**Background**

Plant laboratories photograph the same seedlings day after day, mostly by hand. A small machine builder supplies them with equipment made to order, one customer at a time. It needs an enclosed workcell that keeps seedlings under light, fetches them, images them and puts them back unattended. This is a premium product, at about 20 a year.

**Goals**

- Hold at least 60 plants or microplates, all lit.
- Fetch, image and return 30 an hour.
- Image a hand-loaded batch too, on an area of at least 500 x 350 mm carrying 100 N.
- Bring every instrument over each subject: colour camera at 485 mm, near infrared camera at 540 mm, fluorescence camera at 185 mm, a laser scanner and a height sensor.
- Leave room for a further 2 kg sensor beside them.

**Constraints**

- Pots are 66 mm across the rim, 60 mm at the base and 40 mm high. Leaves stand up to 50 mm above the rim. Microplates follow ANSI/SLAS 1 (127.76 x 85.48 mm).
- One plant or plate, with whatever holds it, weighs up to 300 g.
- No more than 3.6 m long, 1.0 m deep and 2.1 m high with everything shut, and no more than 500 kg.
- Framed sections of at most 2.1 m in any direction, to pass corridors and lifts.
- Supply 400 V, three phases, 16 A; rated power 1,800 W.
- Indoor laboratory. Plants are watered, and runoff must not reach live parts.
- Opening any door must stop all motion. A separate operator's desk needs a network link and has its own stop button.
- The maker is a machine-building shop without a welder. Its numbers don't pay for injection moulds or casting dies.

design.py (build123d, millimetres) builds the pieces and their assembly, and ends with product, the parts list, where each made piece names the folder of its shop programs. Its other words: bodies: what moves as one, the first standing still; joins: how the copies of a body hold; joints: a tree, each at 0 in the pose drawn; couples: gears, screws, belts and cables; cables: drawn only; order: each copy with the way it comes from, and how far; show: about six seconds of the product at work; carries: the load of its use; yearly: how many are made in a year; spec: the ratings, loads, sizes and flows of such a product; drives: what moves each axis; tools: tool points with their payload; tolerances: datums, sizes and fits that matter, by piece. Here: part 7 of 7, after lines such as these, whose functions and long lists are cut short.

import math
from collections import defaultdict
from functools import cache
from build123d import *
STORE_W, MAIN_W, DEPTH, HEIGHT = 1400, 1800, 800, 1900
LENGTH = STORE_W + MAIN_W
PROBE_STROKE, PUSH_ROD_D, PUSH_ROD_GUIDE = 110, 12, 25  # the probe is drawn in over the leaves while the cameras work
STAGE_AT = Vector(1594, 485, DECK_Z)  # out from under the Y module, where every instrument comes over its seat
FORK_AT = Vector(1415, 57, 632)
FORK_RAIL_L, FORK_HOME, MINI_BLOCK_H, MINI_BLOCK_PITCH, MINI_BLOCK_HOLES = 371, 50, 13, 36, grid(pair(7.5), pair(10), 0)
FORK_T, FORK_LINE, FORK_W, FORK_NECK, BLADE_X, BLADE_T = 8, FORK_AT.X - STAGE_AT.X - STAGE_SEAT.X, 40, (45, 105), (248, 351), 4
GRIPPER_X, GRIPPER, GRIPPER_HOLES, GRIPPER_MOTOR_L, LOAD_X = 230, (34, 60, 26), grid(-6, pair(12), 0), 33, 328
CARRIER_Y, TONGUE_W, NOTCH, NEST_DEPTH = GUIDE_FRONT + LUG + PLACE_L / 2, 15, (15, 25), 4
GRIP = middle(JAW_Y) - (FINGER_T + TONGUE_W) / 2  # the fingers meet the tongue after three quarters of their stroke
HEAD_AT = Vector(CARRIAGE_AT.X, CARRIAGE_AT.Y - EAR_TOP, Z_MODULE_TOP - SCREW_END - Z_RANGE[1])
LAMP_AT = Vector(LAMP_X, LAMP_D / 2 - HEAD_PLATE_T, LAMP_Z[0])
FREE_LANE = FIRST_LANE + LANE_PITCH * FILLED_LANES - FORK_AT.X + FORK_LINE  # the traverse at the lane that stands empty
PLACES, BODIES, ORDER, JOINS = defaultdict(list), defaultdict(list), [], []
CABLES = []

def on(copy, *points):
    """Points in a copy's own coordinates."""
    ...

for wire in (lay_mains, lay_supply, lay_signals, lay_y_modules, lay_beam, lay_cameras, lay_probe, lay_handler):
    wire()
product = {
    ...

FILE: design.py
    "tools": [{"on": "Fork-1", "at": list(on("Fork", (LOAD_X, FORK_LINE, MINI_BLOCK_H + BLADE_T))[0]), "payload_kg": 0.3},
              {"on": "Lamp housing-1", "at": list(HEAD_AT + LAMP_AT), "payload_kg": 2}],  # an estimate, for a further sensor
    # Rails
    #   400 V 16 A, three phases, neutral and earth, on 2.5 mm2: cord, gland, isolator, conduit, C16 breaker, 30 mA residual current breaker, filter.
    #   Earth goes from its terminals to a stud each on the control plate, the service and the middle front panel, both frames, the deck and the trough,
    #   and to each motor in its power cable; the roof and the other painted skins are bonded by their toothed screws.
    #   Three phases and neutral go from the filter over the four poles of both contactors in series to the busbar, which gives each phase to two
    #   servo drives: 5.6 A a phase, 11 A at the torque limit. Each drive, and the power supply, has a C6 branch breaker for its 0.75 mm2.
    #   24 V 25 A from the power supply on two cores of 6 mm2 to the fused terminals, 19.7 A with everything on: controller, network switch, safety relay
    #   with its coils and door switches, cameras, scanner and three fans 3.5 A; six grow lamps in a chain 5 A,
    #   over lamp relay 1; halogen lamp 0.8 A, over lamp relay 2; and, over both stop relays in series, the stepper drive 3 A,
    #   gripper drive 0.5 A and, with the sensor junction box, probe drive 0.3 A (5 A fuse, 0.5 mm2)
    #   and the interface board 6.6 A (8 A fuse, 1.5 mm2).
    # Motors, each with an encoder cable of 4.5 and a power cable of 6 (0.75 mm2 for 9 A peak)
    #   Z: drive 1, by the deck and carriage chains. X: drive 2, by the deck chain. Y: drives 3 and 4, coupled as one gantry axis, through the front
    #   grommets. Lift: drive 5, by the traverse chain. Traverse: drive 6, over the store's floor.
    #   Fork stepper and gripper, with their encoders: stepper drive and gripper drive, by the traverse and lift chains.
    #   The gripper's cable goes on through the fork's chain, with a clip at either end. Probe cylinder, with its encoder: probe drive, by the Z chain;
    #   that drive has its supply and its two signals from the sensor junction box.
    # Brakes of lift and Z (0.3 A each) and the LED driver (6 A at most): the interface board's three switches.
    # LED array: 5.6 A from its driver for 0.8 s in 20 s, on 1.5 mm2, by the camera junction box. It would overheat if left on,
    #   so the driver's own limit is set to 1 s in 20 s. The controller works both lamp relays, and keeps the lamps dark for the flash and at night.
    # Sensors, to controller inputs: twelve limit sensors, inside which an axis only creeps (those of Z, and the probe, by the sensor junction box),
    #   the fork's home sensor, without which the traverse stands and the lift makes only its pick stroke, the stage's and the fork's carrier sensors,
    #   and two light sensors. Cameras and scanner: 24 V and trigger from the fused terminals, data to the network switch and the console socket,
    #   all by the camera junction box and the Z chain.
    # Emergency stop, the console's stop button (by the stop socket) and four door switches: safety relay. At once it has the controller brake every axis;
    #   0.3 s later it sets the servo drives' safe torque off and drops both contactors and both stop relays. The relays cut the brakes' supply, so that they close whatever the controller does.
    #   Gripper and probe lose their supply too, and their self-locking screws hold them. Ties along the frame's slots are left out
    "cables": CABLES,
    "order": ORDER,
    "carries": [{"on": ["Slotted tray-1"], "newtons": 100}, {"on": ["Rack shelf-3"], "newtons": 36}, {"on": ["Plain shelf-3"], "newtons": 30}],
    "show": [
        {"move": {"traverse": FREE_LANE, "gantry x": -450, "gantry z": 220}, "seconds": 0.8},
        {"move": {"lift": 428, "gantry y": -220, "gantry x": -700}, "seconds": 0.8},
        {"move": {"reach": CARRIER_Y - FORK_AT.Y - LOAD_X, "gantry z": 130}, "seconds": 0.5},
        {"move": {"lift": 437, "grip": GRIP}, "seconds": 0.3},
        {"move": {"reach": 0, "gantry z": 150}, "seconds": 0.5},
        {"move": {"lift": 66, "gantry y": -104}, "seconds": 0.7},
        {"move": {"traverse": 0, "gantry x": -1000, "probe": PROBE_STROKE}, "seconds": 0.8},
        {"move": {"reach": STAGE_AT.Y - FORK_AT.Y - LOAD_X, "gantry z": 54}, "seconds": 0.4},
        {"move": {"lift": 51, "grip": 0}, "seconds": 0.3},
        {"move": {"reach": 0, "gantry x": -1200}, "seconds": 0.4},
        {"move": {"gantry x": -1255}, "light": True, "seconds": 0.4},
        {"move": {"gantry x": -1166, "gantry y": -26, "gantry z": 129}, "seconds": 0.5}],
    "tolerances": {"together": [[body, end] for body in ("Short module body", "Lift module body") for end in ("Bearing housing", "Screw end plate")]},
    "spec": {"size": [LENGTH, None, HEIGHT], "volts": 400, "watts": 1800,
             "grams": 448000},
}
